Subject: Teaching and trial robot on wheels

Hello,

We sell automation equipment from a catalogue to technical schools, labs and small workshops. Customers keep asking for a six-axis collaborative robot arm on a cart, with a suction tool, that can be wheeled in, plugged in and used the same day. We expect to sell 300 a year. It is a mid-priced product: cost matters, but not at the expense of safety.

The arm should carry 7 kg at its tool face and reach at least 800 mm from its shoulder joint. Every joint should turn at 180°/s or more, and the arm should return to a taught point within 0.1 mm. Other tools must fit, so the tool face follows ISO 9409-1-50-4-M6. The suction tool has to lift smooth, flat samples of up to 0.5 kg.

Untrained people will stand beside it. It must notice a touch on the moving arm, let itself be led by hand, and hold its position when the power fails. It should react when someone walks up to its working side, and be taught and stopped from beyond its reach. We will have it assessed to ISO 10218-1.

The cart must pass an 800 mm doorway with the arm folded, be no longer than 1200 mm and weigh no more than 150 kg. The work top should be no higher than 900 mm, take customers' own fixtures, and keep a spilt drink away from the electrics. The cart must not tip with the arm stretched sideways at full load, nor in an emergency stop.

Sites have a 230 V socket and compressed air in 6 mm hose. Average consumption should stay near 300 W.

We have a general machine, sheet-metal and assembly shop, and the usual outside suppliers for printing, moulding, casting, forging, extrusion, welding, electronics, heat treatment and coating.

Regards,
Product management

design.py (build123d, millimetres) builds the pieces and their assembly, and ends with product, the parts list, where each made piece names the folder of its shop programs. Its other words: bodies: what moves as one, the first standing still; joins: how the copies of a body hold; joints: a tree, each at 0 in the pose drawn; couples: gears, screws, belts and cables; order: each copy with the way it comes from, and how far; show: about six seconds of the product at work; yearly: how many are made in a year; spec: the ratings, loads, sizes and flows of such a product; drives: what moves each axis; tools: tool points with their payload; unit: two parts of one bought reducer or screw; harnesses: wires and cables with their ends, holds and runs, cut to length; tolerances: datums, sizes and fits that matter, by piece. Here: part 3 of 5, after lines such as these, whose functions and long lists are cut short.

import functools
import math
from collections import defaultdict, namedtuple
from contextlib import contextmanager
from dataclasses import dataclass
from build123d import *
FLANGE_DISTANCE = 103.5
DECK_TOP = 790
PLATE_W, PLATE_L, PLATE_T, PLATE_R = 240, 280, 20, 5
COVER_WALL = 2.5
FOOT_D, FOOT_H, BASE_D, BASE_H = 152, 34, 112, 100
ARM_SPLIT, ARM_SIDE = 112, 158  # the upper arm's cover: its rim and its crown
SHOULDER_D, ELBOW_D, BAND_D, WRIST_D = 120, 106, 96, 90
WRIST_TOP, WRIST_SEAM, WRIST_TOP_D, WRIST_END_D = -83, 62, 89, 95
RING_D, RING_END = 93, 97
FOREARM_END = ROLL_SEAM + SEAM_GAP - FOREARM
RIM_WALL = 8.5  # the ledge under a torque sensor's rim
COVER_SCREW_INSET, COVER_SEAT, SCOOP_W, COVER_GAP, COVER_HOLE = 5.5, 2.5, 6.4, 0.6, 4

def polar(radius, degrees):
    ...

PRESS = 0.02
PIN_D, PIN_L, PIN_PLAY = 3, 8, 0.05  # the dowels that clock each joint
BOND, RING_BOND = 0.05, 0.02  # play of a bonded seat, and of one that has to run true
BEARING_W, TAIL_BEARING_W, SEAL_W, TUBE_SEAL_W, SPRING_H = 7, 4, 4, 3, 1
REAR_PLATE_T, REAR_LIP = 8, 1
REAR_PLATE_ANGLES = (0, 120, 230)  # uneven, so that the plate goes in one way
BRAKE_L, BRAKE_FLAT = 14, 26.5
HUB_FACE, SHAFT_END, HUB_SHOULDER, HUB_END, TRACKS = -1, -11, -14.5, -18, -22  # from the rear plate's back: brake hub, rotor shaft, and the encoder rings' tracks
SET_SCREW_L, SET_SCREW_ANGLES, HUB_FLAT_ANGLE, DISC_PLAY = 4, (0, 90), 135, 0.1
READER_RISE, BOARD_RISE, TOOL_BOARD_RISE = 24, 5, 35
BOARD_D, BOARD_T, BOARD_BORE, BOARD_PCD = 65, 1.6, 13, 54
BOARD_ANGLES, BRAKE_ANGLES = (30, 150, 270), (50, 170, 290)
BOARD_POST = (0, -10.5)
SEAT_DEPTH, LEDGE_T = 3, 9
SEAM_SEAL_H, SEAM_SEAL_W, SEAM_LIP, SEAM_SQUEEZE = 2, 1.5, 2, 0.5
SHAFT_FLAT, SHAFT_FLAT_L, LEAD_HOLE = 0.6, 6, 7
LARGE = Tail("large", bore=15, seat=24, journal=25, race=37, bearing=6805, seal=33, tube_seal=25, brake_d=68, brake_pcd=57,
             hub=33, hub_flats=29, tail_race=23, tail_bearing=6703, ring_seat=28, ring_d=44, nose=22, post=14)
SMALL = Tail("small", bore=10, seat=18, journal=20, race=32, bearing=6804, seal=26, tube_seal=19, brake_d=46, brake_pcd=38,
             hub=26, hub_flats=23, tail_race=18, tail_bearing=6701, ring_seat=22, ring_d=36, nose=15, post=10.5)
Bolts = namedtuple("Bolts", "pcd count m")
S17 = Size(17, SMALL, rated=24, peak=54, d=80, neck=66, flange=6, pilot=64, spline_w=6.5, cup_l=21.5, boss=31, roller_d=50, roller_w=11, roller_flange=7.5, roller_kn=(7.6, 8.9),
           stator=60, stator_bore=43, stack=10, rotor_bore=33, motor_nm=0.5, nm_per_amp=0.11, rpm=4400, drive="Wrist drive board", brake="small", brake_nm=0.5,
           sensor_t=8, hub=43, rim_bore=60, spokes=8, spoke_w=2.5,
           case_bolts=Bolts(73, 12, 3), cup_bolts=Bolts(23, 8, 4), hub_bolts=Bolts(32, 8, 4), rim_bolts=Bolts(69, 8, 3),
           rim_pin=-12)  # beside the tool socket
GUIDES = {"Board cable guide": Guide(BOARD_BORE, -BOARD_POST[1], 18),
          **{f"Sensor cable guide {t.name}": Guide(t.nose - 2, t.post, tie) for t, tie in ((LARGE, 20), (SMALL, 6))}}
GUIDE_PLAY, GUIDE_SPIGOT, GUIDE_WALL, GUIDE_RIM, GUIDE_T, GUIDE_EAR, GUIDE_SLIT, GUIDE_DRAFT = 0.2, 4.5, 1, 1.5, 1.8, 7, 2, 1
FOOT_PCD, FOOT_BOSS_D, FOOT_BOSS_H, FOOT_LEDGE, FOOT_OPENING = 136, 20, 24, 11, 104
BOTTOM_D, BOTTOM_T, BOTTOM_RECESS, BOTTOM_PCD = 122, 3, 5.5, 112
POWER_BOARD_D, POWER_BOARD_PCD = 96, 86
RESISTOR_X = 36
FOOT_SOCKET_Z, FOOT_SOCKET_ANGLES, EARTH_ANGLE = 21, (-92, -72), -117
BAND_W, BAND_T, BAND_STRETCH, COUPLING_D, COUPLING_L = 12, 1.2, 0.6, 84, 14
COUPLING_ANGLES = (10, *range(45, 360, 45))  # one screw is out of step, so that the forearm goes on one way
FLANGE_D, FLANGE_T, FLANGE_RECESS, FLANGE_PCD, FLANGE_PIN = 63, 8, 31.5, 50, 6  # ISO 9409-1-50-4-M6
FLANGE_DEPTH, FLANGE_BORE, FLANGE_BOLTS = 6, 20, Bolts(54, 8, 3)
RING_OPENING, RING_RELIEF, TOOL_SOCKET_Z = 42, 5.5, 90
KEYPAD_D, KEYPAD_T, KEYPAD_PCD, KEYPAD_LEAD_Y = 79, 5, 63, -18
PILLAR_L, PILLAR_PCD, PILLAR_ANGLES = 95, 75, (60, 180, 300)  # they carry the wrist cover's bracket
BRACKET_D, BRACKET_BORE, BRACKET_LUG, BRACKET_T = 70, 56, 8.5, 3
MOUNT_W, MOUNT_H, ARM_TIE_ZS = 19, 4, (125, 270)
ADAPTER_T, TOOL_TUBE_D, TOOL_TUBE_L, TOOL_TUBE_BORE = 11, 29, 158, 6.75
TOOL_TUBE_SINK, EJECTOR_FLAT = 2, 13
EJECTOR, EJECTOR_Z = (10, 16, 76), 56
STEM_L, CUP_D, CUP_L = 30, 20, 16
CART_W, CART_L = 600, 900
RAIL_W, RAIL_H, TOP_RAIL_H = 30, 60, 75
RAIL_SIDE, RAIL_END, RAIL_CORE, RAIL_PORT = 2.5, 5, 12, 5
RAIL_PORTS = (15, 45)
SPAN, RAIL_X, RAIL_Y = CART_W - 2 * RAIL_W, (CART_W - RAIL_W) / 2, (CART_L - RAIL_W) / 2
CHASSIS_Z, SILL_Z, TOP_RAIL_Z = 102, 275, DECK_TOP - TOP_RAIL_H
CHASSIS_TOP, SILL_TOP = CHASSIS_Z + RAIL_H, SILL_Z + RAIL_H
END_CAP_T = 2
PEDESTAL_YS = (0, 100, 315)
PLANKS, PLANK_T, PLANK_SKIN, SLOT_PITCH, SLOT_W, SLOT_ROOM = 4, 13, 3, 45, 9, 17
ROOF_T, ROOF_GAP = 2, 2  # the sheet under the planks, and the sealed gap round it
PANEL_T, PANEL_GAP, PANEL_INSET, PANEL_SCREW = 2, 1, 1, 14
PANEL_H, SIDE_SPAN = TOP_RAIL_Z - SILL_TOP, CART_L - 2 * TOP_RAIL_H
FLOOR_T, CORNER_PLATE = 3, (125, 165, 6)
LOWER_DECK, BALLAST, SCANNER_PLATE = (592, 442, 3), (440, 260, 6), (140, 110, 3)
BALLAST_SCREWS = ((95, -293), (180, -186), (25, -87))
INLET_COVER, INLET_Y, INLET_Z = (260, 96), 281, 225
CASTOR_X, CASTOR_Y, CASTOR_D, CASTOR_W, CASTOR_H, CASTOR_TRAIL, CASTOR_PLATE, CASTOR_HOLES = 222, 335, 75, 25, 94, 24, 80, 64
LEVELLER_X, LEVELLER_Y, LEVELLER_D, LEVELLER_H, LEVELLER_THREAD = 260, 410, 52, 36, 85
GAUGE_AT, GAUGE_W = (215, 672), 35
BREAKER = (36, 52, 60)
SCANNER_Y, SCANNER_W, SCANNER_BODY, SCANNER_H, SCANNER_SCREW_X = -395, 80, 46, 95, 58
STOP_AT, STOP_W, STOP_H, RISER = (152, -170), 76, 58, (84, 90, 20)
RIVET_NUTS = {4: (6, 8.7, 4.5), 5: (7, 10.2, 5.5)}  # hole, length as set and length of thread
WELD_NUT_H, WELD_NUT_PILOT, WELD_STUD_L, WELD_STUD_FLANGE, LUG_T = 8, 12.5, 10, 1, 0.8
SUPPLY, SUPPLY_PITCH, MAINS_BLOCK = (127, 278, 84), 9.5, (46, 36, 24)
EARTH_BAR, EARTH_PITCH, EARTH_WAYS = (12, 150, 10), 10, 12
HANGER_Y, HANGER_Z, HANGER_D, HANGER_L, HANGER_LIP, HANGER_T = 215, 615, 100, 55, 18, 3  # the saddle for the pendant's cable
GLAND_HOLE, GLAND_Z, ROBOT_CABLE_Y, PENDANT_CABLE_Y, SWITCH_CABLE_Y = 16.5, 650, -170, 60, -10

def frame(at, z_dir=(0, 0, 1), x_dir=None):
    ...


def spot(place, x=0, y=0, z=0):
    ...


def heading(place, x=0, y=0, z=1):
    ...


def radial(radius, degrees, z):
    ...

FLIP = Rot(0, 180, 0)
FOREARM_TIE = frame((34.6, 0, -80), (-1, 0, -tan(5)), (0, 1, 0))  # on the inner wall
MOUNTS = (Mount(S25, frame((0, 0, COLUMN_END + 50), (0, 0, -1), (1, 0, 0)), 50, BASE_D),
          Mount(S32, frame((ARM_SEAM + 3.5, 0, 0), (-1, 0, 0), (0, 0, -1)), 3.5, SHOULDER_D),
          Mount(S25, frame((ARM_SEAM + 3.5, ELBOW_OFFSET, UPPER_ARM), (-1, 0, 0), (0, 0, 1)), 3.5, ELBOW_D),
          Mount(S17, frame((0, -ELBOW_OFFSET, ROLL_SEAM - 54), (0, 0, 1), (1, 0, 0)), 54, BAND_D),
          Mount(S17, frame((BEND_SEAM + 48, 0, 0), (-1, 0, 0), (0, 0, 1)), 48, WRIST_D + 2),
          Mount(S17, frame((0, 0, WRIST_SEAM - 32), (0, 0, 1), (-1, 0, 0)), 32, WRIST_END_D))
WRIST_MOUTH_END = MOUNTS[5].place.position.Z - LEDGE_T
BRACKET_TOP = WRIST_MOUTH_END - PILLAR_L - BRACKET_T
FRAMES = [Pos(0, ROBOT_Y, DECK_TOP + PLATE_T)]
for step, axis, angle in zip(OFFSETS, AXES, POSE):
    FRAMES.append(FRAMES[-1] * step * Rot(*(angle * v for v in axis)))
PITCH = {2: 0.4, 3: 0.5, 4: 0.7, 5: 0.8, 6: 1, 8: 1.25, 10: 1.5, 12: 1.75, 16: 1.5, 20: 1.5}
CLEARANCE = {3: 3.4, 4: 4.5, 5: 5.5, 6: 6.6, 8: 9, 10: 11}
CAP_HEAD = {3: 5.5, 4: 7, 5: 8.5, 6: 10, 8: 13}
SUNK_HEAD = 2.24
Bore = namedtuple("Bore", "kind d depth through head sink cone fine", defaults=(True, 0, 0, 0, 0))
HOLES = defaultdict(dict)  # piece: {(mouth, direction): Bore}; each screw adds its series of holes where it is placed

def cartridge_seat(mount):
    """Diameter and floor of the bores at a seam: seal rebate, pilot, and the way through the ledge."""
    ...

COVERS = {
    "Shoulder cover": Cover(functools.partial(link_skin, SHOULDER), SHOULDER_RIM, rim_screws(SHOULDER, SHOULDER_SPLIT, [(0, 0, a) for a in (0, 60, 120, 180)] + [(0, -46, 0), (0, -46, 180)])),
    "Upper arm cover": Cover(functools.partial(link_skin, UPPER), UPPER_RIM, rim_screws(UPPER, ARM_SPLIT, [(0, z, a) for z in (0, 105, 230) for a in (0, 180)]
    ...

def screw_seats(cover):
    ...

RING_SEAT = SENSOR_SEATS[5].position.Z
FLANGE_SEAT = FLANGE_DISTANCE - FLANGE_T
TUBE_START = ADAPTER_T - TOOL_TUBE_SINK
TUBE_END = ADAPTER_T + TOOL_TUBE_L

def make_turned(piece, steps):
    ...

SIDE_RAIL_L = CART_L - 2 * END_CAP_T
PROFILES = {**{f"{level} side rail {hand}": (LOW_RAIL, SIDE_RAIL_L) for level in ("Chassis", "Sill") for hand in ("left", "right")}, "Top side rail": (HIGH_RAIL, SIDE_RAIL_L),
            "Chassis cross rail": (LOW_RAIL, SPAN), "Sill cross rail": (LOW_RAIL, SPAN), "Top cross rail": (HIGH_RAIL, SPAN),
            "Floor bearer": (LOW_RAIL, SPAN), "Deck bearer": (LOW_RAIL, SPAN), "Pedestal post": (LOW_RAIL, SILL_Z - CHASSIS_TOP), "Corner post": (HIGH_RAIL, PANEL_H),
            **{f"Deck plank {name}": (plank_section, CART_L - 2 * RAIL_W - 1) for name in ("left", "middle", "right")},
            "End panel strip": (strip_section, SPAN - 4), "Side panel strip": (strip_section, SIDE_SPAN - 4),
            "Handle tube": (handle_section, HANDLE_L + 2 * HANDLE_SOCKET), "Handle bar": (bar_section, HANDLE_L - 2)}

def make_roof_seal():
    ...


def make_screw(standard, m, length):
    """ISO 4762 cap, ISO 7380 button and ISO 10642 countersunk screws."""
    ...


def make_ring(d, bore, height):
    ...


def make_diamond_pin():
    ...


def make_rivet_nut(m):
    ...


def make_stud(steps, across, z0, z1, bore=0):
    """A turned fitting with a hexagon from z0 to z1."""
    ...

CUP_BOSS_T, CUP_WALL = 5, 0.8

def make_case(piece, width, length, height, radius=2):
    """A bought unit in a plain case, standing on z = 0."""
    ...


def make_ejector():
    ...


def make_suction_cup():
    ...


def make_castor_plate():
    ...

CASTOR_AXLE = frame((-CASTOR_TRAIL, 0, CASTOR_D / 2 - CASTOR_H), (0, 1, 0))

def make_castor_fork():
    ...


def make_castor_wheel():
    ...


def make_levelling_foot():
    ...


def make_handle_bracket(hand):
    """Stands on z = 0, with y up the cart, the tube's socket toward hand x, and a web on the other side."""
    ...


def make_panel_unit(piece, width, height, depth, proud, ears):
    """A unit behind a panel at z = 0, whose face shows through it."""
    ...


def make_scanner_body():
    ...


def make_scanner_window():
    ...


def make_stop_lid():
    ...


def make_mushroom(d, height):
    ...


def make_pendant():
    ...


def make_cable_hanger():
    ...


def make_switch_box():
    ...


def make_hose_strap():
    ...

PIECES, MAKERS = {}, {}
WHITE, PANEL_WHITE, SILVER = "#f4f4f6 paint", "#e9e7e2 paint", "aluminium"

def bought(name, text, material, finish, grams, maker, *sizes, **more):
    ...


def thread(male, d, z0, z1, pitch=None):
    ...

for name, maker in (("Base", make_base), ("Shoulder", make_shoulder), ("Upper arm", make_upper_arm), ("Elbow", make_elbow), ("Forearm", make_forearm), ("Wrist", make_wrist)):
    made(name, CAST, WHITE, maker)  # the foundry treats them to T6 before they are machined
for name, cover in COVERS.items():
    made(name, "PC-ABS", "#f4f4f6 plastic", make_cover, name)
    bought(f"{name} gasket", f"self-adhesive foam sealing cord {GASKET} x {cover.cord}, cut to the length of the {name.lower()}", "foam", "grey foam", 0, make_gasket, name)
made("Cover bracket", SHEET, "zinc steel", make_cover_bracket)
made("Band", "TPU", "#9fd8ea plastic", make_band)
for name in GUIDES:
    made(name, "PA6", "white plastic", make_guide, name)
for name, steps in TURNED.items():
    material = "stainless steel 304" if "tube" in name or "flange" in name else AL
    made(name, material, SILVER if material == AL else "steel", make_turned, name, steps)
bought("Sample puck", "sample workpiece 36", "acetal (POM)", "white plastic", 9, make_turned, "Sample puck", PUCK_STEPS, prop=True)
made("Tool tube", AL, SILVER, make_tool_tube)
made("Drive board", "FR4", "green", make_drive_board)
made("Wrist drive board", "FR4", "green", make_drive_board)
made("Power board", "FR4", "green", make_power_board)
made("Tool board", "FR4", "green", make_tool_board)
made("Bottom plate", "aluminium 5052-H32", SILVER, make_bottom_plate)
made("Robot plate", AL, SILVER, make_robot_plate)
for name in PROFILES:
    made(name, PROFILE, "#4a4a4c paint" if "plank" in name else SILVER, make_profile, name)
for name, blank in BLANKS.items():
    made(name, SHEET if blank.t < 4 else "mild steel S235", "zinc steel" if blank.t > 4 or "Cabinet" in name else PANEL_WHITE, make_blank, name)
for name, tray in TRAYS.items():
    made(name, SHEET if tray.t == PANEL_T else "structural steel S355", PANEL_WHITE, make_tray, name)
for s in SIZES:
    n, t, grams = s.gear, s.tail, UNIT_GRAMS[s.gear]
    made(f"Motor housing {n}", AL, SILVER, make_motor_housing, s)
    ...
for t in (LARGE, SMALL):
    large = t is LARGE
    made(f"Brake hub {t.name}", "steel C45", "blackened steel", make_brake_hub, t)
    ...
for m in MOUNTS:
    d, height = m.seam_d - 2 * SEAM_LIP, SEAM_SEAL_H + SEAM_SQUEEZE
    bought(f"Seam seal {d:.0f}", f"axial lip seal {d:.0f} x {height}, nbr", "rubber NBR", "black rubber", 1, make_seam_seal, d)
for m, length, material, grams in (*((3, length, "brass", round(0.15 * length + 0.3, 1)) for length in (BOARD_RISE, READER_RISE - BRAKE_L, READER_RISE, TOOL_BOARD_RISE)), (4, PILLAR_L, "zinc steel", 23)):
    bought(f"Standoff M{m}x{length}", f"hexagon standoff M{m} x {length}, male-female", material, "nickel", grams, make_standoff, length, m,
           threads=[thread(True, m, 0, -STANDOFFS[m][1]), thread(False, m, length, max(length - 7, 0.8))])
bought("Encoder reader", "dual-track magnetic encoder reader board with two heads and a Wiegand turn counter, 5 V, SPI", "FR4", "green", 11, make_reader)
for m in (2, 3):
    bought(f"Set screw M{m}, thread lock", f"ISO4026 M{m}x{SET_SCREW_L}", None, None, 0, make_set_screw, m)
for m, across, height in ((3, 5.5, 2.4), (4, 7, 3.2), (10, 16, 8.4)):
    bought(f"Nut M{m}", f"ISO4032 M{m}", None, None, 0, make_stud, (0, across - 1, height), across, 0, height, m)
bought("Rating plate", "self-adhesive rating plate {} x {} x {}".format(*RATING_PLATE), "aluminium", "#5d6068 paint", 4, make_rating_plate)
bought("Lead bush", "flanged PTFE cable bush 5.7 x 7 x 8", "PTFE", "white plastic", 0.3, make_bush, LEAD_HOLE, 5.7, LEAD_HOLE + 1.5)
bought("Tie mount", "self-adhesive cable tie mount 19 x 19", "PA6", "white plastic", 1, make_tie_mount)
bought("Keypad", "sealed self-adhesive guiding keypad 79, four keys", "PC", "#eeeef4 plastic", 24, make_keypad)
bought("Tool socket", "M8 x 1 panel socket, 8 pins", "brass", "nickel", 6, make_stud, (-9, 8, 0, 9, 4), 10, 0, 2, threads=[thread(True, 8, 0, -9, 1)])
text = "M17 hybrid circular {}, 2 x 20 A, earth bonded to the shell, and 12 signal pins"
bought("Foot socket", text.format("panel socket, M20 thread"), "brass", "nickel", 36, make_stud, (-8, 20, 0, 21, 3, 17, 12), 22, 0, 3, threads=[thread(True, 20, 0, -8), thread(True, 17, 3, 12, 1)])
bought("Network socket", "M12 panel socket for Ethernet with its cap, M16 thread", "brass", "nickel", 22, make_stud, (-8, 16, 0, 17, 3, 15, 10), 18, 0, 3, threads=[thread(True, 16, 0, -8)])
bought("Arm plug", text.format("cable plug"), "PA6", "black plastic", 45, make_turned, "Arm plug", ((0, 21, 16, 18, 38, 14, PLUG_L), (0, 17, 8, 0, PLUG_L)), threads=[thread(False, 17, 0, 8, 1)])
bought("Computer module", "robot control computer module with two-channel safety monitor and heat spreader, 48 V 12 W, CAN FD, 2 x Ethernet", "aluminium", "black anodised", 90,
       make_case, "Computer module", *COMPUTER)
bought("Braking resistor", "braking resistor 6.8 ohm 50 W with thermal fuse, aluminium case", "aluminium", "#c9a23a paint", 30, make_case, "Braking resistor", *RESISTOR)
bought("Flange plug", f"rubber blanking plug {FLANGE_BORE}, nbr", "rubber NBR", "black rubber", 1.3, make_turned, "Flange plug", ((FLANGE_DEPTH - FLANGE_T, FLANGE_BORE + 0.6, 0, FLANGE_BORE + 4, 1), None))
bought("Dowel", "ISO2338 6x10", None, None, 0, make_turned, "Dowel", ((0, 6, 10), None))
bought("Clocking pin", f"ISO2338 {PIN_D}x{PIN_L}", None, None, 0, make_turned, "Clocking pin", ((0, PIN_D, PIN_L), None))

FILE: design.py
bought("Diamond pin", "diamond locating pin 6 x 10, hardened", "tool steel", "steel", 2, make_diamond_pin)
bought("Vacuum ejector", "vacuum ejector, nozzle 0.7, flange port with O-ring, 4 mm push-in inlet", "PBT", "#dcdcdc plastic", 25, make_ejector)
bought("Cup stem", "suction cup stem M8 x 30, thread coated with sealant", "brass", "nickel", 12, make_stud, (-8, 8, 0, 7, STEM_L, 5.6, STEM_L + 5, 6.8, STEM_L + 6.5), 11, 0, 5, 3, threads=[thread(True, 8, 0, -8)])
bought("Suction cup", "bellows vacuum cup 20, nbr", "rubber NBR", "black rubber", 2, make_suction_cup)
bought("Hose strap", "nylon cable tie 6 x 360", "PA6", "#f0eedc plastic", 4, make_hose_strap, flexible=True)
bought("Hose clamp", "nylon hose clamp for a cable tie", "PA6", "#f0eedc plastic", 9, make_ring, 26, 12, 24)
text = "swivel castor, top plate 80 x 80, 75 x 25 nylon, 100 kg"
bought("Castor plate", text, "zinc steel", "zinc steel", 170, make_castor_plate)
bought("Castor fork", text, "zinc steel", "zinc steel", 170, make_castor_fork)
bought("Castor wheel", text, "PA6", "#d9d9d4 plastic", 70, make_castor_wheel)
bought("Levelling foot", f"levelling foot M10 x {LEVELLER_THREAD}, steel base 52, 350 kg", "zinc steel", "chrome", 130, make_levelling_foot, threads=[thread(True, 10, LEVELLER_H, LEVELLER_H + LEVELLER_THREAD)])
bought("Weld nut", "hexagon weld nut DIN 929 M10", "mild steel S235", "zinc steel", 9.5, make_stud, (-1.1, WELD_NUT_PILOT - 0.2, WELD_NUT_H), 17, 0, WELD_NUT_H, 10, threads=[thread(False, 10, -1.1, WELD_NUT_H)])
for height in (RAIL_H, TOP_RAIL_H):
    bought(f"End cap {height}", f"profile end cap {RAIL_W} x {height}, self-adhesive", "aluminium", SILVER, round(0.16 * height), make_case, "End cap", RAIL_W, height, END_CAP_T, 1.5)
for hand, name in ((1, "left"), (-1, "right")):
    bought(f"Handle bracket {name}", f"end bracket for a 25 mm tube handle, {name}", "aluminium", SILVER, 140, make_handle_bracket, hand)
bought("Roof seal", "bead of neutral silicone sealant", "silicone", "grey rubber", 0, make_roof_seal)
for m, (_, length, threaded) in RIVET_NUTS.items():
    bought(f"Rivet nut M{m}", f"knurled rivet nut M{m}, small countersunk head", "zinc steel", "zinc steel", 0.3 * m, make_rivet_nut, m, threads=[thread(False, m, threaded - length, -length)])
bought("Earth stud", f"weld stud M4 x {WELD_STUD_L}, ISO 13918 PT, steel 4.8, copper plated", "mild steel S235", "copper plated steel", 0.9, make_turned, "Earth stud",
       ((0, 5.5, WELD_STUD_FLANGE, 4, WELD_STUD_L), None), threads=[thread(True, 4, 2, WELD_STUD_L)])
bought("Earth lock washer", "serrated lock washer DIN 6798 A4.3", "spring steel", "zinc steel", 0.2, make_ring, 8, 4.3, LUG_T)
bought("Holder pad", "self-adhesive rubber pad 60 x 46 x 2", "rubber", "black rubber", 7, make_case, "Holder pad", 46, 60, 2)
bought("Pressure switch", "digital pressure switch 10 bar, 24 V, with panel bracket", "PBT", "black plastic", 60, make_panel_unit, "Pressure switch", GAUGE_W, GAUGE_W, 30, 3, (62, 20))
bought("Breaker", "earth leakage circuit breaker 230 V 10 A, two poles", "PBT", "#8d877c plastic", 190, make_panel_unit, "Breaker", *BREAKER, 10, (BREAKER[0] + 4, 84))
text = "safety laser scanner 270 degrees, 24 V, 80 x 80 x 95"
bought("Scanner body", text, "aluminium", "#e0a412 paint", 560, make_scanner_body)
bought("Scanner window", text, "PC", "black plastic", 220, make_scanner_window)
bought("Scanner display", text, "PC", "#7a1014 plastic", 14, make_case, "Scanner display", SCANNER_W - 14.4, 22, 4)
bought("Scanner port flap", text, "PC", "black plastic", 6, make_case, "Scanner port flap", SCANNER_W - 14.4, 12, 3)
text = "emergency stop station 76 x 76, 40 mm mushroom, 2 NC"
bought("Stop box", text, "PC", "black plastic", 110, make_case, "Stop box", STOP_W, STOP_W, STOP_H - 22, 6)
bought("Stop box lid", text, "PC", "#e8b010 plastic", 50, make_stop_lid)
bought("Emergency stop button", text, "PA6", "#b0141e plastic", 40, make_mushroom, 40, 22)
text = "tablet teach pendant with emergency stop and three-position enabling switch, 24 V, Ethernet"
bought("Pendant", text, "PC-ABS", "#1b1b1e plastic", 840, make_pendant)
bought("Pendant stop button", text, "PA6", "#b0141e plastic", 15, make_mushroom, 28, 15)
bought("Pendant stop collar", text, "PA6", "#e8b010 plastic", 3, make_turned, "Pendant stop collar", ((0, 28, 5), None))
bought("Enabling switch", text, "PA6", "black plastic", 12, make_case, "Enabling switch", 44, 18, 8, 8)
bought("Switch box", "operator switch box, start, stop and reset buttons, three-position mode key, 4 lamps, 24 V", "aluminium", "#a9abad paint", 450, make_switch_box)
bought("Power supply", "enclosed power supply 230 V to 48 V 1500 W, with 24 V 2 A auxiliary output and covered terminals", "aluminium", SILVER, 3000, make_case, "Power supply", *SUPPLY)
bought("Safety relay unit", "programmable two-channel safety relay and terminal unit, 24 V, with delayed outputs, read-back, 16 A breaker and Ethernet switch", "PA6", "#e8b010 plastic", 600,
       make_case, "Safety relay unit", 200, 100, 60)
bought("Earth bar", f"earth terminal bar, {EARTH_WAYS} ways", "brass", "brass", 138, make_case, "Earth bar", *EARTH_BAR, 1)
bought("Mains terminal block", "covered terminal block, two poles, 4 mm2, 450 V 32 A", "PA6", "grey plastic", 35, make_case, "Mains terminal block", *MAINS_BLOCK)
bought("Cable hanger", f"wall hanger for cables and hoses, half-round saddle {HANGER_D} x {HANGER_L}", "PA6", "black plastic", 65, make_cable_hanger)
bought("Air valve", "3/2 solenoid valve 24 V on a manifold, 6 mm push-in ports", "aluminium", SILVER, 180, make_case, "Air valve", 36, 80, 44)
for name, clamps in (("Cable gland", 8), ("Robot cable gland", 10)):
    bought(name, f"cable gland M16 x 1.5, for cables to {clamps} mm", "PA6", "black plastic", 8, make_stud, (-8, 16, 0, 17, 14), 19, 0, 4, clamps + 0.4, threads=[thread(True, 16, 0, -8)])
bought("Gland nut", "gland lock nut M16 x 1.5", "PA6", "black plastic", 2, make_stud, (0, 20, 4), 22, 0, 4, 16, threads=[thread(False, 16, 0, 4)])
for name, hoses, bore in (("Bulkhead union", "6 mm", 4), ("Reducing union", "6 mm to 4 mm", 2.5)):
    bought(name, f"push-in bulkhead union {hoses}, M16 x 1.5", "brass", "nickel", 30, make_stud, (-22, 16, 0, 13, 14), 19, 0, 4, bore, threads=[thread(True, 16, 0, -22)])
bought("Grommet", "rubber grommet 16 x 12 for 3 mm sheet", "rubber", "black rubber", 2, make_turned, "Grommet", ((-FLOOR_T - 2, 21, -FLOOR_T, 16, 0, 21, 2), (-FLOOR_T - 2, 12, 2)), flexible=True)

# ---------------------------------------------------------------- placing the copies, in the order of assembly
WHERE, BODIES, JOINS, STEPS = {}, defaultdict(list, cart=[]), [], [[]]
LINKS = ("cart", "shoulder", "upper arm", "elbow", "forearm", "wrist", "flange")
UP, DOWN = [0, 0, 1], [0, 0, -1]


def place(piece, at, body):
    name = f"{piece}-{1 + sum(n.rpartition('-')[0] == piece for n in WHERE)}"
    WHERE[name] = at
    BODIES[body].append(name)
    return name


def fit(names, way, travel):
    STEPS[-1].append({"put": list(names), "from": list(way), "travel": travel})
    return list(names)


def put(piece, at, body="cart", way=None, travel=60, **joins):
    """Places one copy, which comes in along its own z unless a way is given."""
    name, = fit([place(piece, at, body)], way or heading(at), travel)
    JOINS.extend([name, other, how] for how, other in joins.items())
    return name


@contextmanager
def group(name, way, travel):
    STEPS.append([])
    yield
    steps = STEPS.pop()
    STEPS[-1].append({"group": name, "steps": [{"put": steps[0]["put"]}, *steps[1:]]})
    fit(["@" + name], way, travel)


def hole(copy, at, top, bore):
    """Notes a hole in the copy's piece, which starts top below the place at and runs along its -z."""
    local, holes = WHERE[copy].inverse() * at, HOLES[copy.rpartition("-")[0]]
    if not (bore.through and (tuple(spot(local, z=-top - bore.depth)), tuple(heading(local))) in holes):
        holes[tuple(spot(local, z=-top)), tuple(heading(local, z=-1))] = bore


def screws(standard, m, length, places, body, through, into, depth=None, sink=0, travel=None):
    """A series of screws: clearance holes in through [(copy, grip)], the first one counterbored by sink; then a thread in into, depth deep right through, or blind."""
    joined = [copy.rpartition("-")[0] for copy in (*dict(through), into) if copy]
    moulded = any(piece in COVERS for piece in joined)  # its holes allow for shrinkage
    lock = "nylon patch" if any(PIECES[piece]["material"].startswith("PC") or piece in GUIDES for piece in joined) else "thread lock"  # liquid thread lock would crack polycarbonate
    piece = {"ISO4762": "Cap", "ISO7380": "Button", "ISO10642": "Countersunk"}[standard] + f" screw M{m}x{length}, {lock}"
    bought(piece, f"{standard} M{m}x{length}", None, "zinc steel" if standard == "ISO7380" else None, 0, make_screw, standard, m, length)
    ways, sunk = defaultdict(list), standard == "ISO10642"
    for at in places:
        top = 0
        for copy, grip in through:
            lift = sink * (top == 0)
            if copy:
                hole(copy, at, top - lift, Bore("drill", COVER_HOLE if moulded else CLEARANCE[m], grip + lift, True, CAP_HEAD[m] + 0.5, 0 if sunk else lift, round(SUNK_HEAD * m + 2 * lift, 2) * (sunk and top == 0)))
            top += grip
        if into:
            hole(into, at, top, Bore("tap", m, depth or math.ceil(length - top + 1.6 * PITCH[m]), bool(depth)))
        ways[tuple(heading(at))].append(place(piece, at, body))
    return [name for way, names in ways.items() for name in fit(names, way, travel or length + 25)]


def circle(at, bolts, start, z):
    return [at * Pos(*polar(bolts.pcd / 2, start + 360 * k / bolts.count), z) for k in range(bolts.count)]


def corners(at, x, y, z=0):
    return [at * Pos(u, v, z) for u in sorted({-x, x}) for v in sorted({-y, y})]


def flipped(places):
    return [at * FLIP for at in places]


def standoffs(length, places, body, m=3):
    return fit([place(f"Standoff M{m}x{length}", at, body) for at in places], heading(places[0]), max(30, length))


def set_screws(m, copy, body, tip, bore, d, z, angles=(0,)):
    """Through the wall of a hub, from its diameter d to its bore, with their tips at the radius tip."""
    for angle in angles:
        hole(copy, WHERE[copy] * radial(d / 2, angle, z), 0, Bore("tap", m, (d - bore) / 2))
        put(f"Set screw M{m}, thread lock", WHERE[copy] * radial(tip + SET_SCREW_L, angle, z), body, travel=25)


def clocking_pin(copy, at, body, depth=None):
    """A dowel, pressed by half its length into the face at: in a blind hole, or in one that is depth deep right through."""
    hole(copy, at * Pos(0, 0, -depth) * FLIP if depth else at, 0, Bore("ream", PIN_D - PRESS, depth or PIN_L / 2, bool(depth)))
    put("Clocking pin", at * Pos(0, 0, -PIN_L / 2), body, travel=30, press=copy)


def pin_hole(copy, at, depth=None):
    """The hole that takes the dowel which stands on the face at: blind, or right through from the far side."""
    hole(copy, at * Pos(0, 0, depth) if depth else at * FLIP, 0, Bore("ream", PIN_D + PIN_PLAY, depth or PIN_L / 2 + 0.5, bool(depth)))


PARTS = [{} for _ in MOUNTS]  # of each axis, the copies that drives, couples and wires name
TIE_MOUNTS, EARTH_STUDS = {}, {}
HOUSED_IN, SENSED_IN = (1, 2, 2, 3, 4, 5), (0, 1, 3, 4, 5, 6)
CARTRIDGES = [FRAMES[link] * mount.place for link, mount in zip(HOUSED_IN, MOUNTS)]


def shaft_bearing(t, at, outside, inside, way, kind="Shaft"):
    return fit([place(f"{kind} bearing outer ring {t.name}", at, outside), place(f"{kind} bearing inner ring {t.name}", at, inside)], way, 70)


def case_pin(k):
    return CARTRIDGES[k] * Pos(0, MOUNTS[k].size.case_bolts.pcd / 2, 0) * FLIP


def hub_pin(k):
    return CARTRIDGES[k] * Pos(MOUNTS[k].size.hub / 2 - 3.5, 0, MOUNTS[k].size.output)


def fit_guide(piece, at, body, into=None, depth=None):
    guide = put(piece, at, body, travel=20)
    screws("ISO4762", 3, 8, [at * Pos(0, GUIDES[piece].screw, GUIDE_T)], body, [(guide, GUIDE_T)], into, depth)
    return guide


def fit_gear(k):
    """Output bearing, cup, barrel and circular spline of axis k + 1. The cup is still round, so the ring's teeth slide over it in plain sight. Gives the stack that the case screws pass."""
    s, t, at, parts = MOUNTS[k].size, MOUNTS[k].size.tail, CARTRIDGES[k], PARTS[k]
    n, fixed, output, rear = s.gear, LINKS[HOUSED_IN[k]], LINKS[SENSED_IN[k]], heading(at, z=-1)
    race, parts["hub"] = fit([place(f"Output bearing outer ring {n}", at, fixed), place(f"Output bearing inner ring {n}", at, output)], rear, 30)
    parts["cup"] = put(f"Flexspline {n}", at, output, rear)
    screws("ISO4762", s.cup_bolts.m, 16 if t is LARGE else 12, flipped(circle(at, s.cup_bolts, 90, s.cup_top - CUP_BOSS_T)), output,
           [(parts["cup"], CUP_BOSS_T)], parts["hub"], s.roller_w + 1, travel=60)
    put(f"Cable tube {n}", at, output, rear, 70, press=parts["hub"])
    clocking_pin(parts["hub"], hub_pin(k), output)
    barrel = put(f"Gear housing {n}", at, fixed, rear, 130)
    parts["ring"] = put(f"Circular spline {n}", at, fixed, rear, 130)
    stack = [(race, s.roller_flange), (barrel, s.cup_l)]
    screws("ISO4762", 3, 35, corners(at, s.case_bolts.pcd / 2, 0, s.cup_top + s.roller_flange), fixed, stack, parts["ring"], s.spline_w)
    return stack + [(parts["ring"], s.spline_w)]


def fit_motor(k):
    """Motor and wave generator of axis k + 1, which go into the meshed gear while the rotor is turned. A seal outside the shaft and one inside it shut the grease in."""
    s, t, at, parts = MOUNTS[k].size, MOUNTS[k].size.tail, CARTRIDGES[k], PARTS[k]
    n, fixed, turning, front, rear = s.gear, LINKS[HOUSED_IN[k]], f"rotor {k + 1}", heading(at), heading(at, z=-1)
    with group(f"motor {k + 1}", rear, 110):
        housing = put(f"Motor housing {n}", at, fixed)
        clocking_pin(housing, case_pin(k), fixed, s.flange)
        put(f"Shaft seal {t.name}", at * Pos(0, 0, s.seal_z), fixed, press=housing)
        outer, inner = shaft_bearing(t, at * Pos(0, 0, s.front_bearing), fixed, turning, rear)
        parts["stator"] = put(f"Stator {n}", at, fixed, rear, glue=housing)
        with group(f"rotor {k + 1}", rear, 110):
            shaft = put(f"Rotor shaft {n}", at, turning)
            parts["rotor"] = put(f"Rotor {n}", at * Pos(0, 0, s.stack_end), turning, glue=shaft)
        _, rear_inner = shaft_bearing(t, at * Pos(0, 0, s.rear_bearing), fixed, turning, rear)
        JOINS.extend([[outer, housing, "glue"], [inner, shaft, "glue"], [rear_inner, shaft, "press"]])
        put(f"Wave spring {t.name}", at * Pos(0, 0, s.rear_bearing - SPRING_H), fixed, rear)
        with group(f"rear plate {k + 1}", rear, 60):
            plate = put(f"Rear plate {n}", at, fixed)
            hole(plate, at * Pos(0, s.leads, s.back) * FLIP, 0, Bore("drill", LEAD_HOLE, REAR_PLATE_T))
            put("Lead bush", at * Pos(0, s.leads, s.back + REAR_PLATE_T) * FLIP, fixed, front, 20, press=plate)
        screws("ISO10642", 3, 8, [at * radial(s.neck / 2, a, s.back + 5.3) for a in REAR_PLATE_ANGLES], fixed, [(housing, (s.neck - s.stator) / 2)], plate)
        parts["cam"] = put(f"Wave generator {n}", at, turning, press=shaft)
        for puller in corners(at, 0, (t.seat + 0.76 * s.pitch_d) // 4, s.spline_top):
            hole(parts["cam"], puller, 0, Bore("tap", 3, s.spline_w))
        put(f"Tube seal {t.name}", at * Pos(0, 0, s.spline_top), turning, travel=20, press=parts["cam"])
    return housing, plate


def fit_tail(k, plate):
    """Brake hub, tail bearing, brake and encoder rings of axis k + 1, which all come off by their screws."""
    s, t, parts = MOUNTS[k].size, MOUNTS[k].size.tail, PARTS[k]
    fixed, output, turning = LINKS[HOUSED_IN[k]], LINKS[SENSED_IN[k]], f"rotor {k + 1}"
    back = CARTRIDGES[k] * Pos(0, 0, s.back)
    rear = heading(back, z=-1)
    with group(f"brake hub {k + 1}", rear, 60):  # the bearing is pressed in with the hub's face on the anvil; both then slide on, over shaft and cable tube
        hub = put(f"Brake hub {t.name}", back, turning)
        outer, _ = shaft_bearing(t, back * Pos(0, 0, HUB_END), turning, output, rear, "Tail")
        JOINS.append([outer, hub, "press"])
    set_screws(3, hub, turning, t.seat / 2 - SHAFT_FLAT, t.seat, t.hub, SHAFT_END + 3, SET_SCREW_ANGLES)
    parts["brake"], _ = fit([place(f"Brake body {s.brake}", back, fixed), place(f"Brake disc {s.brake}", back, turning)], rear, 50)
    screws("ISO4762", 3, 16, [back * Pos(*polar(t.brake_pcd / 2, a), 3.2 - BRAKE_L) * FLIP for a in BRAKE_ANGLES], fixed, [(parts["brake"], BRAKE_L - 3.2)], plate, REAR_PLATE_T + 2 * (t is SMALL), 3.2)
    set_screws(2, put(f"Output encoder ring {t.name}", back, output, rear), output, t.bore / 2 + 1 - PRESS / 4, t.bore + 2, t.ring_seat - 1, TRACKS + 1.8)
    set_screws(2, put(f"Motor encoder ring {t.name}", back, turning, rear), turning, (t.ring_seat - RING_BOND) / 2, t.ring_seat, t.ring_d, HUB_END + 1.8)

def fit_cartridge(k, link):
    """Builds the cartridge of axis k + 1 and screws it into its link."""
    mount, at, parts = MOUNTS[k], CARTRIDGES[k], PARTS[k]
    s, t, fixed, rear = mount.size, mount.size.tail, LINKS[HOUSED_IN[k]], heading(at, z=-1)
    grip = s.cup_top + s.roller_flange
    case_screws, short = circle(at, s.case_bolts, 180 / s.case_bolts.count, grip), range(0, s.case_bolts.count, s.case_bolts.count // 4)
    with group(f"cartridge {k + 1}", heading(at), 190):
        stack = fit_gear(k)
        housing, plate = fit_motor(k)
        screws("ISO4762", s.case_bolts.m, int(grip // 5 * 5), [case_screws[i] for i in short], fixed, stack, housing, s.flange)
        fit_tail(k, plate)

        def posts(z):
            return [at * Pos(*polar(BOARD_PCD / 2, a), z) * FLIP for a in BOARD_ANGLES]
        rise = READER_RISE - BRAKE_L * (t is LARGE)  # the large brake carries the standoffs on its back
        for foot in posts(s.reader + rise):
            hole(parts["brake"] if t is LARGE else plate, foot, 0, Bore("tap", 3, 6, False) if t is LARGE else Bore("tap", 3, REAR_PLATE_T))
        standoffs(rise, posts(s.reader + rise), fixed)
        parts["reader"] = put("Encoder reader", at * Pos(0, 0, s.reader), fixed, rear)
        for foot in posts(s.reader - BOARD_T):
            hole(parts["reader"], foot, 0, Bore("drill", 3.2, BOARD_T))
        standoffs(BOARD_RISE, posts(s.reader - BOARD_T), fixed)
        with group(f"drive {k + 1}", rear, 60):
            parts["board"] = put(s.drive, at * Pos(0, 0, s.board) * FLIP, fixed)
            parts["board guide"] = fit_guide("Board cable guide", WHERE[parts["board"]] * Pos(0, 0, BOARD_T) * Rot(0, 0, 180), fixed)
            put("Nut M3", WHERE[parts["board"]] * Pos(*BOARD_POST) * FLIP, fixed, travel=10)
        tops = posts(s.board - BOARD_T)
        parts["board screw"] = (screws("ISO4762", 3, 5, tops, fixed, [], None) if k < 5 else standoffs(TOOL_BOARD_RISE, tops, fixed))[0]
    pin_hole(link, case_pin(k))
    screws("ISO4762", s.case_bolts.m, int(grip // 5 * 5) + 10, [c for i, c in enumerate(case_screws) if i not in short], fixed, stack + [(housing, s.flange)], link, LEDGE_T, travel=100)
    put(f"Seam seal {mount.seam_d - 2 * SEAM_LIP:.0f}", at * Pos(0, 0, cartridge_seat(mount)[0][1]), fixed, travel=90, glue=link)


def fit_sensor(k, link, depth=RIM_WALL):
    """Screws the torque sensor of axis k + 1 by its rim into the link across the seam from the cartridge."""
    s, at, parts, body = MOUNTS[k].size, CARTRIDGES[k], PARTS[k], LINKS[SENSED_IN[k]]
    rim_pin = at * Pos(*polar(s.rim_bolts.pcd / 2, s.rim_pin), s.face)
    with group(f"sensor {k + 1}", heading(at, z=-1), 110):
        parts["sensor"] = put(f"Torque sensor {s.gear}", at, body)
        clocking_pin(parts["sensor"], rim_pin, body)
        parts["gauges"] = put(f"Gauge bridge {s.gear}", at, body, glue=parts["sensor"])
        parts["sensor guide"] = fit_guide(f"Sensor cable guide {s.tail.name}", at * Pos(0, 0, s.face), body, parts["sensor"], s.sensor_t)
    pin_hole(parts["sensor"], hub_pin(k))
    pin_hole(link, rim_pin)
    sink = s.rim_bolts.m + 0.3
    screws("ISO4762", s.rim_bolts.m, 12, flipped(circle(at, s.rim_bolts, 180 / s.rim_bolts.count, s.output + sink)), body, [(parts["sensor"], s.sensor_t - sink)], link, depth, sink, 100)


def fit_hub_screws(k):
    s, parts = MOUNTS[k].size, PARTS[k]
    sink = s.hub_bolts.m + 0.2
    parts["hub screw"] = screws("ISO4762", s.hub_bolts.m, 16 if s.tail is LARGE else 12, circle(CARTRIDGES[k], s.hub_bolts, 90 + 180 / s.hub_bolts.count, s.face - sink),
                                LINKS[SENSED_IN[k]], [(parts["sensor"], s.sensor_t - sink)], parts["hub"], s.roller_w + 1, sink, 140)[0]


def fit_gasket(name, k):
    x, z = COVERS[name].rim.way
    copy = put(name, FRAMES[k], LINKS[k])
    put(f"{name} gasket", FRAMES[k], LINKS[k], heading(FRAMES[k], -x, 0, -z), 90, glue=copy)
    return copy


def fit_cover(name, link, k):
    cover, at = COVERS[name], FRAMES[k]
    with group(name.lower(), heading(at, cover.rim.way[0], 0, 0), 130):
        copy = fit_gasket(name, k)
    screws("ISO4762", 3, 8, [at * seat for seat in screw_seats(cover)], LINKS[k], [(copy, COVER_SEAT)], link, travel=80)


def fit_wrist_cover(wrist):
    """Cover and keypad are screwed to a bracket, which stands on the casting by three pillars and touches no board."""
    at, out = FRAMES[5], heading(FRAMES[5], z=-1)

    def ring(pcd, z, turn=0):
        return [at * Pos(*polar(pcd / 2, angle + turn), z) * Rot(0, 0, 30) * FLIP for angle in PILLAR_ANGLES]
    for foot in flipped(ring(PILLAR_PCD, WRIST_MOUTH_END + LEDGE_T)):
        hole(wrist, foot, 0, Bore("tap", 4, LEDGE_T))
    standoffs(PILLAR_L, ring(PILLAR_PCD, WRIST_MOUTH_END), "wrist", 4)
    bracket = put("Cover bracket", at * Pos(0, 0, BRACKET_TOP), "wrist", out)
    screws("ISO7380", 4, 8, ring(PILLAR_PCD, BRACKET_TOP), "wrist", [(bracket, BRACKET_T)], None)
    roof = at * Pos(0, 0, WRIST_TOP) * FLIP
    with group("wrist cover", out, 130):
        cover = fit_gasket("Wrist cover", 5)
        hole(cover, roof * Pos(0, KEYPAD_LEAD_Y), 0, Bore("drill", 12, COVER_WALL))
        keypad = put("Keypad", roof, "wrist", glue=cover)
    screws("ISO4762", 3, 12, ring(KEYPAD_PCD, WRIST_TOP - KEYPAD_T + 3, 60), "wrist", [(keypad, KEYPAD_T - 3), (cover, BRACKET_TOP - WRIST_TOP)], bracket, BRACKET_T, 3)


def fit_arm(plate):
    foot = FRAMES[0]
    with group("arm", UP, 80):
        base = put("Base", foot)
        for piece, m, angle in zip(("Foot socket", "Network socket"), (20, 16), FOOT_SOCKET_ANGLES):
            hole(base, foot * radial(FOOT_D / 2, angle, FOOT_SOCKET_Z), 0, Bore("tap", m, m / 2 - 1, True, round(1.3 * m), 1, fine=PITCH[m]))
            put(piece, foot * radial(FOOT_D / 2 - 1, angle, FOOT_SOCKET_Z))
        hole(base, foot * radial(FOOT_D / 2, EARTH_ANGLE, 6), 0, Bore("tap", 4, 10, False, 9, 0.5))
        screws("ISO7380", 4, 8, [foot * radial(FOOT_D / 2 - 0.5, EARTH_ANGLE, 6)], "cart", [], None)
        fit_sensor(0, base)
        with group("shoulder", UP, 80):
            shoulder = put("Shoulder", FRAMES[1], "shoulder")
            put("Rating plate", FRAMES[1], "shoulder", heading(FRAMES[1], 1, 0, 0), 30, glue=shoulder)
            fit_cartridge(0, shoulder)
            fit_sensor(1, shoulder)
        fit_hub_screws(0)
        with group("controller", DOWN, 80):
            at = foot * Pos(0, 0, BOTTOM_RECESS)
            bottom = put("Bottom plate", at * Pos(0, 0, -BOTTOM_T))
            for piece, x in (("Computer module", 0), ("Braking resistor", -RESISTOR_X), ("Braking resistor", RESISTOR_X)):
                screws("ISO10642", 3, 8, flipped(corners(at * Pos(x, 0, -BOTTOM_T), 0, 20)), "cart", [(bottom, BOTTOM_T)], put(piece, at * Pos(x, 0, 0)))
            feet = circle(at, Bolts(POWER_BOARD_PCD, 4, 3), 45, 0)
            for standoff in feet:
                hole(bottom, standoff, 0, Bore("tap", 3, BOTTOM_T))
            standoffs(READER_RISE, feet, "cart")
            put("Power board", at * Pos(0, 0, READER_RISE))
            screws("ISO4762", 3, 5, [p * Pos(0, 0, READER_RISE + BOARD_T) for p in feet], "cart", [], None)
        screws("ISO10642", 3, 8, flipped(circle(at, Bolts(BOTTOM_PCD, 4, 3), 15, -BOTTOM_T)), "cart", [(bottom, BOTTOM_T)], base, FOOT_LEDGE - BOTTOM_RECESS)
        with group("upper arm", heading(FRAMES[2], 1, 0, 0), 110):
            upper_arm = put("Upper arm", FRAMES[2], "upper arm")
            fit_cartridge(1, upper_arm)
            fit_cartridge(2, upper_arm)
            TIE_MOUNTS["upper arm"] = [put("Tie mount", FRAMES[2] * frame((ARM_SPLIT, 0, z), (1, 0, 0), (0, 1, 0)), "upper arm", glue=upper_arm) for z in ARM_TIE_ZS]
        fit_hub_screws(1)
        with group("elbow", heading(CARTRIDGES[2]), 110):
            elbow = put("Elbow", FRAMES[3], "elbow")
            fit_cartridge(3, elbow)
            fit_sensor(2, elbow)
            with group("coupling", heading(CARTRIDGES[3]), 40):
                coupling = put("Forearm coupling", CARTRIDGES[3] * Pos(0, 0, S17.face), "forearm")
                fit_sensor(3, coupling, None)
            fit_hub_screws(3)
        fit_hub_screws(2)
        with group("forearm", heading(FRAMES[4]), 50):
            forearm = put("Forearm", FRAMES[4], "forearm")
            TIE_MOUNTS["forearm"] = put("Tie mount", FRAMES[4] * FOREARM_TIE, "forearm", heading(FRAMES[4], -0.2, 0, -1), 130, glue=forearm)
        radius = BAND_D / 2 - BAND_T - 0.3
        screws("ISO10642", 4, 12, [FRAMES[4] * radial(radius, a, FOREARM_END + BAND_W / 2) for a in COUPLING_ANGLES], "forearm",
               [(forearm, radius - COUPLING_D / 2)], coupling, (COUPLING_D - S17.rim_bore) / 2, 0.3)
        band = place("Band", FRAMES[4] * Pos(0, 0, FOREARM_END), "forearm")
        STEPS[-1].append({"put": [band], "in_place": "threaded"})  # it waits on the forearm's waist, and is now drawn down over the screws
        JOINS.append([band, forearm, "press"])
        fit_cartridge(4, forearm)
        with group("wrist", heading(CARTRIDGES[4]), 40):
            wrist = put("Wrist", FRAMES[5], "wrist")
            fit_sensor(4, wrist)
        fit_hub_screws(4)
        fit_cartridge(5, wrist)
        with group("end ring", heading(FRAMES[6]), 50):
            ring = put("End ring", FRAMES[6], "flange")
            port = FRAMES[6] * radial(RING_D / 2, 180, TOOL_SOCKET_Z)
            hole(ring, port, 0, Bore("tap", 8, 12, True, 12, 0.6, fine=1))
            hole(ring, port, 12, Bore("drill", 7, (RING_D - RING_OPENING) / 2 - 11.5))
            put("Tool socket", port * Pos(0, 0, -0.6), "flange")
            fit_sensor(5, ring, None)
        fit_hub_screws(5)
        at = WHERE[PARTS[5]["board"]] * Pos(0, 0, BOARD_T + TOOL_BOARD_RISE)
        put("Tool board", at, "wrist")
        screws("ISO7380", 3, 6, [at * Pos(*polar(BOARD_PCD / 2, a), BOARD_T) for a in BOARD_ANGLES], "wrist", [], None)
        flange_pin = TOOL_FACE * Pos(0, FLANGE_BOLTS.pcd / 2, -FLANGE_T)
        clocking_pin(ring, flange_pin, "flange")
        flange = put("Tool flange", TOOL_FACE, "flange")
        pin_hole(flange, flange_pin, FLANGE_T)
        screws("ISO4762", 3, 10, circle(TOOL_FACE, FLANGE_BOLTS, 22.5, -3.5), "flange", [(flange, FLANGE_T - 3.5)], ring, FLANGE_SEAT - RING_SEAT - RING_RELIEF, 3.5)
        put("Flange plug", TOOL_FACE * Pos(0, 0, -FLANGE_DEPTH), "flange", travel=20, press=flange)
        fit_cover("Shoulder cover", shoulder, 1)
        fit_cover("Upper arm cover", upper_arm, 2)
        fit_cover("Elbow cover", elbow, 3)
        fit_cover("Forearm cover", forearm, 4)
        fit_wrist_cover(wrist)
    screws("ISO4762", 8, 25, flipped(circle(foot, Bolts(FOOT_PCD, 4, 8), 45, 8.5 - PLATE_T)), "cart", [(plate, PLATE_T - 8.5)], base, None, 8.5)
    for x in (-1, 1):
        hole(base, foot * Pos(x * FOOT_PCD / 2, 0, 0) * FLIP, 0, Bore("ream", 6.1, 6, False))


TOOL_FACE = FRAMES[6] * Pos(0, 0, FLANGE_DISTANCE)
EJECTOR_SEAT = TOOL_FACE * radial(EJECTOR_FLAT, 180, ADAPTER_T + EJECTOR_Z)
EJECTOR_PORT = EJECTOR_SEAT * Pos(31, 0, 0)


def fit_tool():
    pin = TOOL_FACE * Pos(FLANGE_PCD / 2, 0, 0)
    hole("Tool flange-1", pin, 0, Bore("ream", FLANGE_PIN, FLANGE_T))
    with group("tool", heading(TOOL_FACE), 30):
        adapter, tube = put("Tool adapter", TOOL_FACE, "flange"), put("Tool tube", TOOL_FACE, "flange")
        screws("ISO4762", 8, 20, [TOOL_FACE * Pos(0, 0, 4.5) * FLIP], "flange", [(None, TUBE_START - 4.5)], tube)
        hole(adapter, pin * FLIP, 0, Bore("ream", FLANGE_PIN - PRESS, 5, False))
        put("Diamond pin", pin * Pos(0, 0, 5) * FLIP, "flange", press=adapter)
        ejector = put("Vacuum ejector", EJECTOR_SEAT, "flange")
        screws("ISO4762", 3, 12, [EJECTOR_SEAT * Pos(x, 0, EJECTOR[0] - 3.2) for x in (-28, 14)], "flange", [(ejector, EJECTOR[0] - 3.2)], tube, None, 3.2)
        hole(tube, EJECTOR_PORT, 0, Bore("drill", 3, EJECTOR_FLAT - 2))  # the vacuum's way to the cup
        end = TOOL_FACE * Pos(0, 0, TUBE_END)
        hole(tube, end, 0, Bore("tap", 8, 11))
        hole(tube, end, 11, Bore("drill", TOOL_TUBE_BORE, 63, False))
        put("Suction cup", end * Pos(0, 0, STEM_L), "flange", snap=put("Cup stem", end, "flange"))
    screws("ISO4762", 6, 12, circle(TOOL_FACE, Bolts(FLANGE_PCD, 4, 6), 45, 4.5), "flange", [(adapter, 4.5)], "Tool flange-1", FLANGE_T, ADAPTER_T - 4.5, 230)


PORT_THREAD = 17
CORE_SEAT = RAIL_CORE / 2 - 0.5


def fit_frame(level, z, bearer=None, bearer_ys=()):
    """Two side rails and the rails between them, which are screwed by their ports."""
    height, sides = TOP_RAIL_H if level == "Top" else RAIL_H, []
    for hand, name in ((-1, "left"), (1, "right")):
        sides.append(put("Top side rail" if level == "Top" else f"{level} side rail {name}", Pos(hand * RAIL_X, 0, z) * Rot(0, 0, hand * 90), way=[1, 0, 0]))
        if hand < 0:
            rails = {y: place(piece, Pos(0, y, z) * Rot(0, 0, 180 * (y > 0)), "cart") for piece, ys in ((f"{level} cross rail", (-RAIL_Y, RAIL_Y)), (bearer, bearer_ys)) for y in ys}
            fit(rails.values(), [1, 0, 0], 60)
    for hand, side in zip((-1, 1), sides):
        for y, rail in rails.items():
            screws("ISO4762", 6, 35, [frame((hand * (RAIL_X + CORE_SEAT), y, z + v), (hand, 0, 0)) for v in RAIL_PORTS], "cart",
                   [(side, RAIL_W / 2 + CORE_SEAT)], rail, PORT_THREAD, RAIL_W / 2 - CORE_SEAT)
        for end in (-1, 1):
            put(f"End cap {height}", frame((hand * RAIL_X, end * SIDE_RAIL_L / 2, z + height / 2), (0, end, 0), (1, 0, 0)), glue=side)
    return sides, rails


def screw_post(post, rail, end, height=RAIL_H):
    """Screws through a side rail into the ports of a post's upper (1) or lower (-1) end."""
    grip, length = RAIL_PORTS[1] + CORE_SEAT, PROFILES[post.rpartition("-")[0]][1]
    screws("ISO4762", 6, 65, [WHERE[post] * frame((end * (length / 2 + grip), 0, v), (end, 0, 0)) for v in RAIL_PORTS], "cart", [(rail, grip)], post, PORT_THREAD, height - grip)


CASTORS = []
CASTOR_TURNS = {(-1, -1): 10, (1, -1): -8, (-1, 1): 90, (1, 1): 90}


def fit_running_gear(sides, rails):
    width, length, t = CORNER_PLATE
    for (x, y), turn in CASTOR_TURNS.items():
        def under(u, v, drop=0):
            return Pos(x * u, y * v, CHASSIS_Z - t - drop) * FLIP
        middle = (x * (CART_W - width) / 2, y * (CART_L - length) / 2, CHASSIS_Z - t * (x * y > 0))
        at, n = Pos(x * CASTOR_X, y * CASTOR_Y, CHASSIS_Z - t), len(CASTORS) + 1
        with group(f"corner {n}", DOWN, 20):
            plate = put("Corner plate", frame(middle, (0, 0, x * y), (x, 0, 0)))
            hole(plate, under(LEVELLER_X, LEVELLER_Y), 0, Bore("drill", WELD_NUT_PILOT, t))
            put("Weld nut", Pos(x * LEVELLER_X, y * LEVELLER_Y, CHASSIS_Z) * Rot(0, 0, 15), weld=plate)
        screws("ISO7380", 5, 12, [under(RAIL_X, 298), under(RAIL_X, 400)], "cart", [(plate, t)], sides[x > 0], RAIL_END)
        screws("ISO7380", 5, 12, [under(195, RAIL_Y)], "cart", [(plate, t)], rails[y * RAIL_Y], RAIL_END)
        CASTORS.append(at * Rot(0, 0, turn))
        castor = fit([place("Castor plate", at, "cart"), place("Castor fork", CASTORS[-1], f"castor {n}"), place("Castor wheel", CASTORS[-1] * CASTOR_AXLE, f"wheel {n}")], DOWN, 20)
        screws("ISO7380", 6, 10, flipped(corners(at, CASTOR_HOLES / 2, CASTOR_HOLES / 2, -3)), "cart", [(castor[0], 3)], plate, t, travel=15)
        with group(f"foot {n}", DOWN, 40):
            put("Levelling foot", Pos(x * LEVELLER_X, y * LEVELLER_Y, 0))
            put("Nut M10", under(LEVELLER_X, LEVELLER_Y), way=UP)


FITTINGS = {}  # glands and unions, by what passes through them


def fit_gland(use, copy, at, piece="Cable gland", t=PANEL_T, top=0, travel=30):
    """A threaded fitting through a panel that begins top under its shoulder, with its nut."""
    hole(copy, at, top, Bore("drill", GLAND_HOLE, t))
    FITTINGS[use] = put(piece, at)
    put("Gland nut", at * Pos(0, 0, -top - t) * FLIP, travel=travel)


def fit_box_gland(use, box, at):
    hole(box, WHERE[box] * at, 0, Bore("tap", 16, 11, False))
    FITTINGS[use] = put("Cable gland", WHERE[box] * at)


def rivet_nuts(m, copy, places, depth, through=True):
    for at in places:
        hole(copy, at, 0, Bore("drill", RIVET_NUTS[m][0], depth, through, cone=RIVET_NUTS[m][0] + 1))
        put(f"Rivet nut M{m}", at, travel=20, crimp=copy)


def fit_earth_stud(use, sheet, at):
    EARTH_STUDS[use] = put("Earth stud", at, travel=20, weld=sheet)
    put("Earth lock washer", at * Pos(0, 0, WELD_STUD_FLANGE + LUG_T), travel=20)
    put("Nut M4", at * Pos(0, 0, WELD_STUD_FLANGE + 2 * LUG_T), travel=20)


LOWER_DECK_TOP = CHASSIS_TOP + LOWER_DECK[2]
SCANNER = Pos(0, SCANNER_Y, LOWER_DECK_TOP + SCANNER_PLATE[2])
FLOOR = Pos(0, 0, SILL_TOP + FLOOR_T)
EQUIPMENT = {"Power supply": (FLOOR * Pos(130, -60), 45, 110), "Safety relay unit": (FLOOR * Pos(-110, -120), 80, 30), "Air valve": (FLOOR * Pos(225, 80), 0, 28),
             "Earth bar": (FLOOR * Pos(15, 290) * Rot(0, 0, -90), 0, 68), "Mains terminal block": (FLOOR * Pos(238, 185), 17, 0)}
GROMMETS = (FLOOR * Pos(200, INLET_Y), FLOOR * Pos(0, -300), FLOOR * Pos(130, 270))
ROOF = Pos(0, 0, DECK_TOP - PLANK_T - ROOF_T)
FRAME_EARTH = frame((-RAIL_X + 4, SIDE_SPAN / 2, SILL_TOP + 70), (0, -1, 0), (1, 0, 0))
INLET = frame((CART_W / 2 + PANEL_T, INLET_Y, INLET_Z), (1, 0, 0))
SIDES = {name: Rot(0, 0, turn) * Pos(0, -half, 0) for name, turn, half in (("front", 0, CART_L / 2), ("right", 90, CART_W / 2), ("rear", 180, CART_L / 2), ("left", 270, CART_W / 2))}


def on_panel(side, x, z, out=0):
    """A place on the outer face of a cabinet panel."""
    return SIDES[side] * Pos(x, PANEL_INSET - out, z) * Rot(90, 0, 0)


def panel_earth(side, x):
    """The place of an earth stud low on a panel's inner face, with x upward"""
    return on_panel(side, x, SILL_TOP + 55, -PANEL_T) * Rot(0, 0, -90) * FLIP


def fit_chassis():
    with group("chassis", UP, 50):
        sides, rails = fit_frame("Chassis", CHASSIS_Z)
        posts = [[put("Pedestal post", frame((x * RAIL_X, y, (CHASSIS_TOP + SILL_Z) / 2), (0, 1, 0), (0, 0, 1)), way=UP) for y in PEDESTAL_YS] for x in (-1, 1)]
        for side, row in zip(sides, posts):
            for post in row:
                screw_post(post, side, -1)
        fit_running_gear(sides, rails)
    t = LOWER_DECK[2]
    with group("lower deck", UP, 60):
        deck = put("Lower deck", Pos(0, -CART_L / 4, CHASSIS_TOP))
        rivet_nuts(5, deck, corners(SCANNER, SCANNER_SCREW_X, 0, -SCANNER_PLATE[2]), t)
        ballast = put("Ballast plate", Pos(0, -190, CHASSIS_TOP - BALLAST[2]), way=DOWN)
        screws("ISO7380", 6, 10, [Pos(side * x, y, LOWER_DECK_TOP) for x, y in BALLAST_SCREWS for side in (-1, 1)], "cart", [(deck, t)], ballast, BALLAST[2])
    for x, side in zip((-1, 1), sides):
        screws("ISO7380", 5, 8, [Pos(x * RAIL_X, y, LOWER_DECK_TOP) for y in (-405, -80, -20)], "cart", [(deck, t)], side, RAIL_END)
    screws("ISO7380", 5, 8, corners(Pos(0, -RAIL_Y, LOWER_DECK_TOP), 88, 0), "cart", [(deck, t)], rails[-RAIL_Y], RAIL_END)
    with group("scanner", UP, 40):
        plate = put("Scanner plate", SCANNER * Pos(0, 5, -SCANNER_PLATE[2]))
        unit = fit([place("Scanner body", SCANNER, "cart"), place("Scanner window", SCANNER * Pos(0, 0, SCANNER_BODY), "cart"),
                    *(place(piece, SCANNER * Pos(0, 2 - SCANNER_W / 2, z) * Rot(90, 0, 0), "cart") for piece, z in (("Scanner display", 28.5), ("Scanner port flap", 10.5)))], UP, 30)
        screws("ISO10642", 4, 12, flipped(corners(SCANNER, 28, 0, -SCANNER_PLATE[2])), "cart", [(plate, SCANNER_PLATE[2])], unit[0])
    screws("ISO7380", 5, 16, corners(SCANNER, SCANNER_SCREW_X, 0), "cart", [(plate, SCANNER_PLATE[2])], None)
    z = (CHASSIS_TOP + SILL_Z) / 2
    panel = put("Pedestal panel", Pos(0, 0, z) * Rot(90, 0, 0), way=UP, travel=130)
    for x, row in zip((-1, 1), posts):
        screws("ISO7380", 5, 8, corners(WHERE[panel] * Pos(x * RAIL_X, 0), 0, 28, PANEL_T), "cart", [(panel, PANEL_T)], row[0], RAIL_END)
    nuts = [[frame((CART_W / 2, y + RAIL_H / 2, z + v), (1, 0, 0)) for v in (-35, 35)] for y in PEDESTAL_YS[1:]]
    for pair, post in zip(nuts, posts[1][1:]):
        rivet_nuts(4, post, pair, RAIL_SIDE)
    with group("inlet", [1, 0, 0], 40):
        cover = put("Inlet cover", frame((CART_W / 2, 247, z), (1, 0, 0), (0, 1, 0)))
        fit_earth_stud("inlet", cover, frame((CART_W / 2, INLET_Y - 50, INLET_Z), (-1, 0, 0), (0, 0, 1)))
        fit_gland("mains", cover, INLET)
    screws("ISO7380", 4, 12, [at * Pos(0, 0, PANEL_T) for pair in nuts for at in pair], "cart", [(cover, PANEL_T)], None)
    return posts
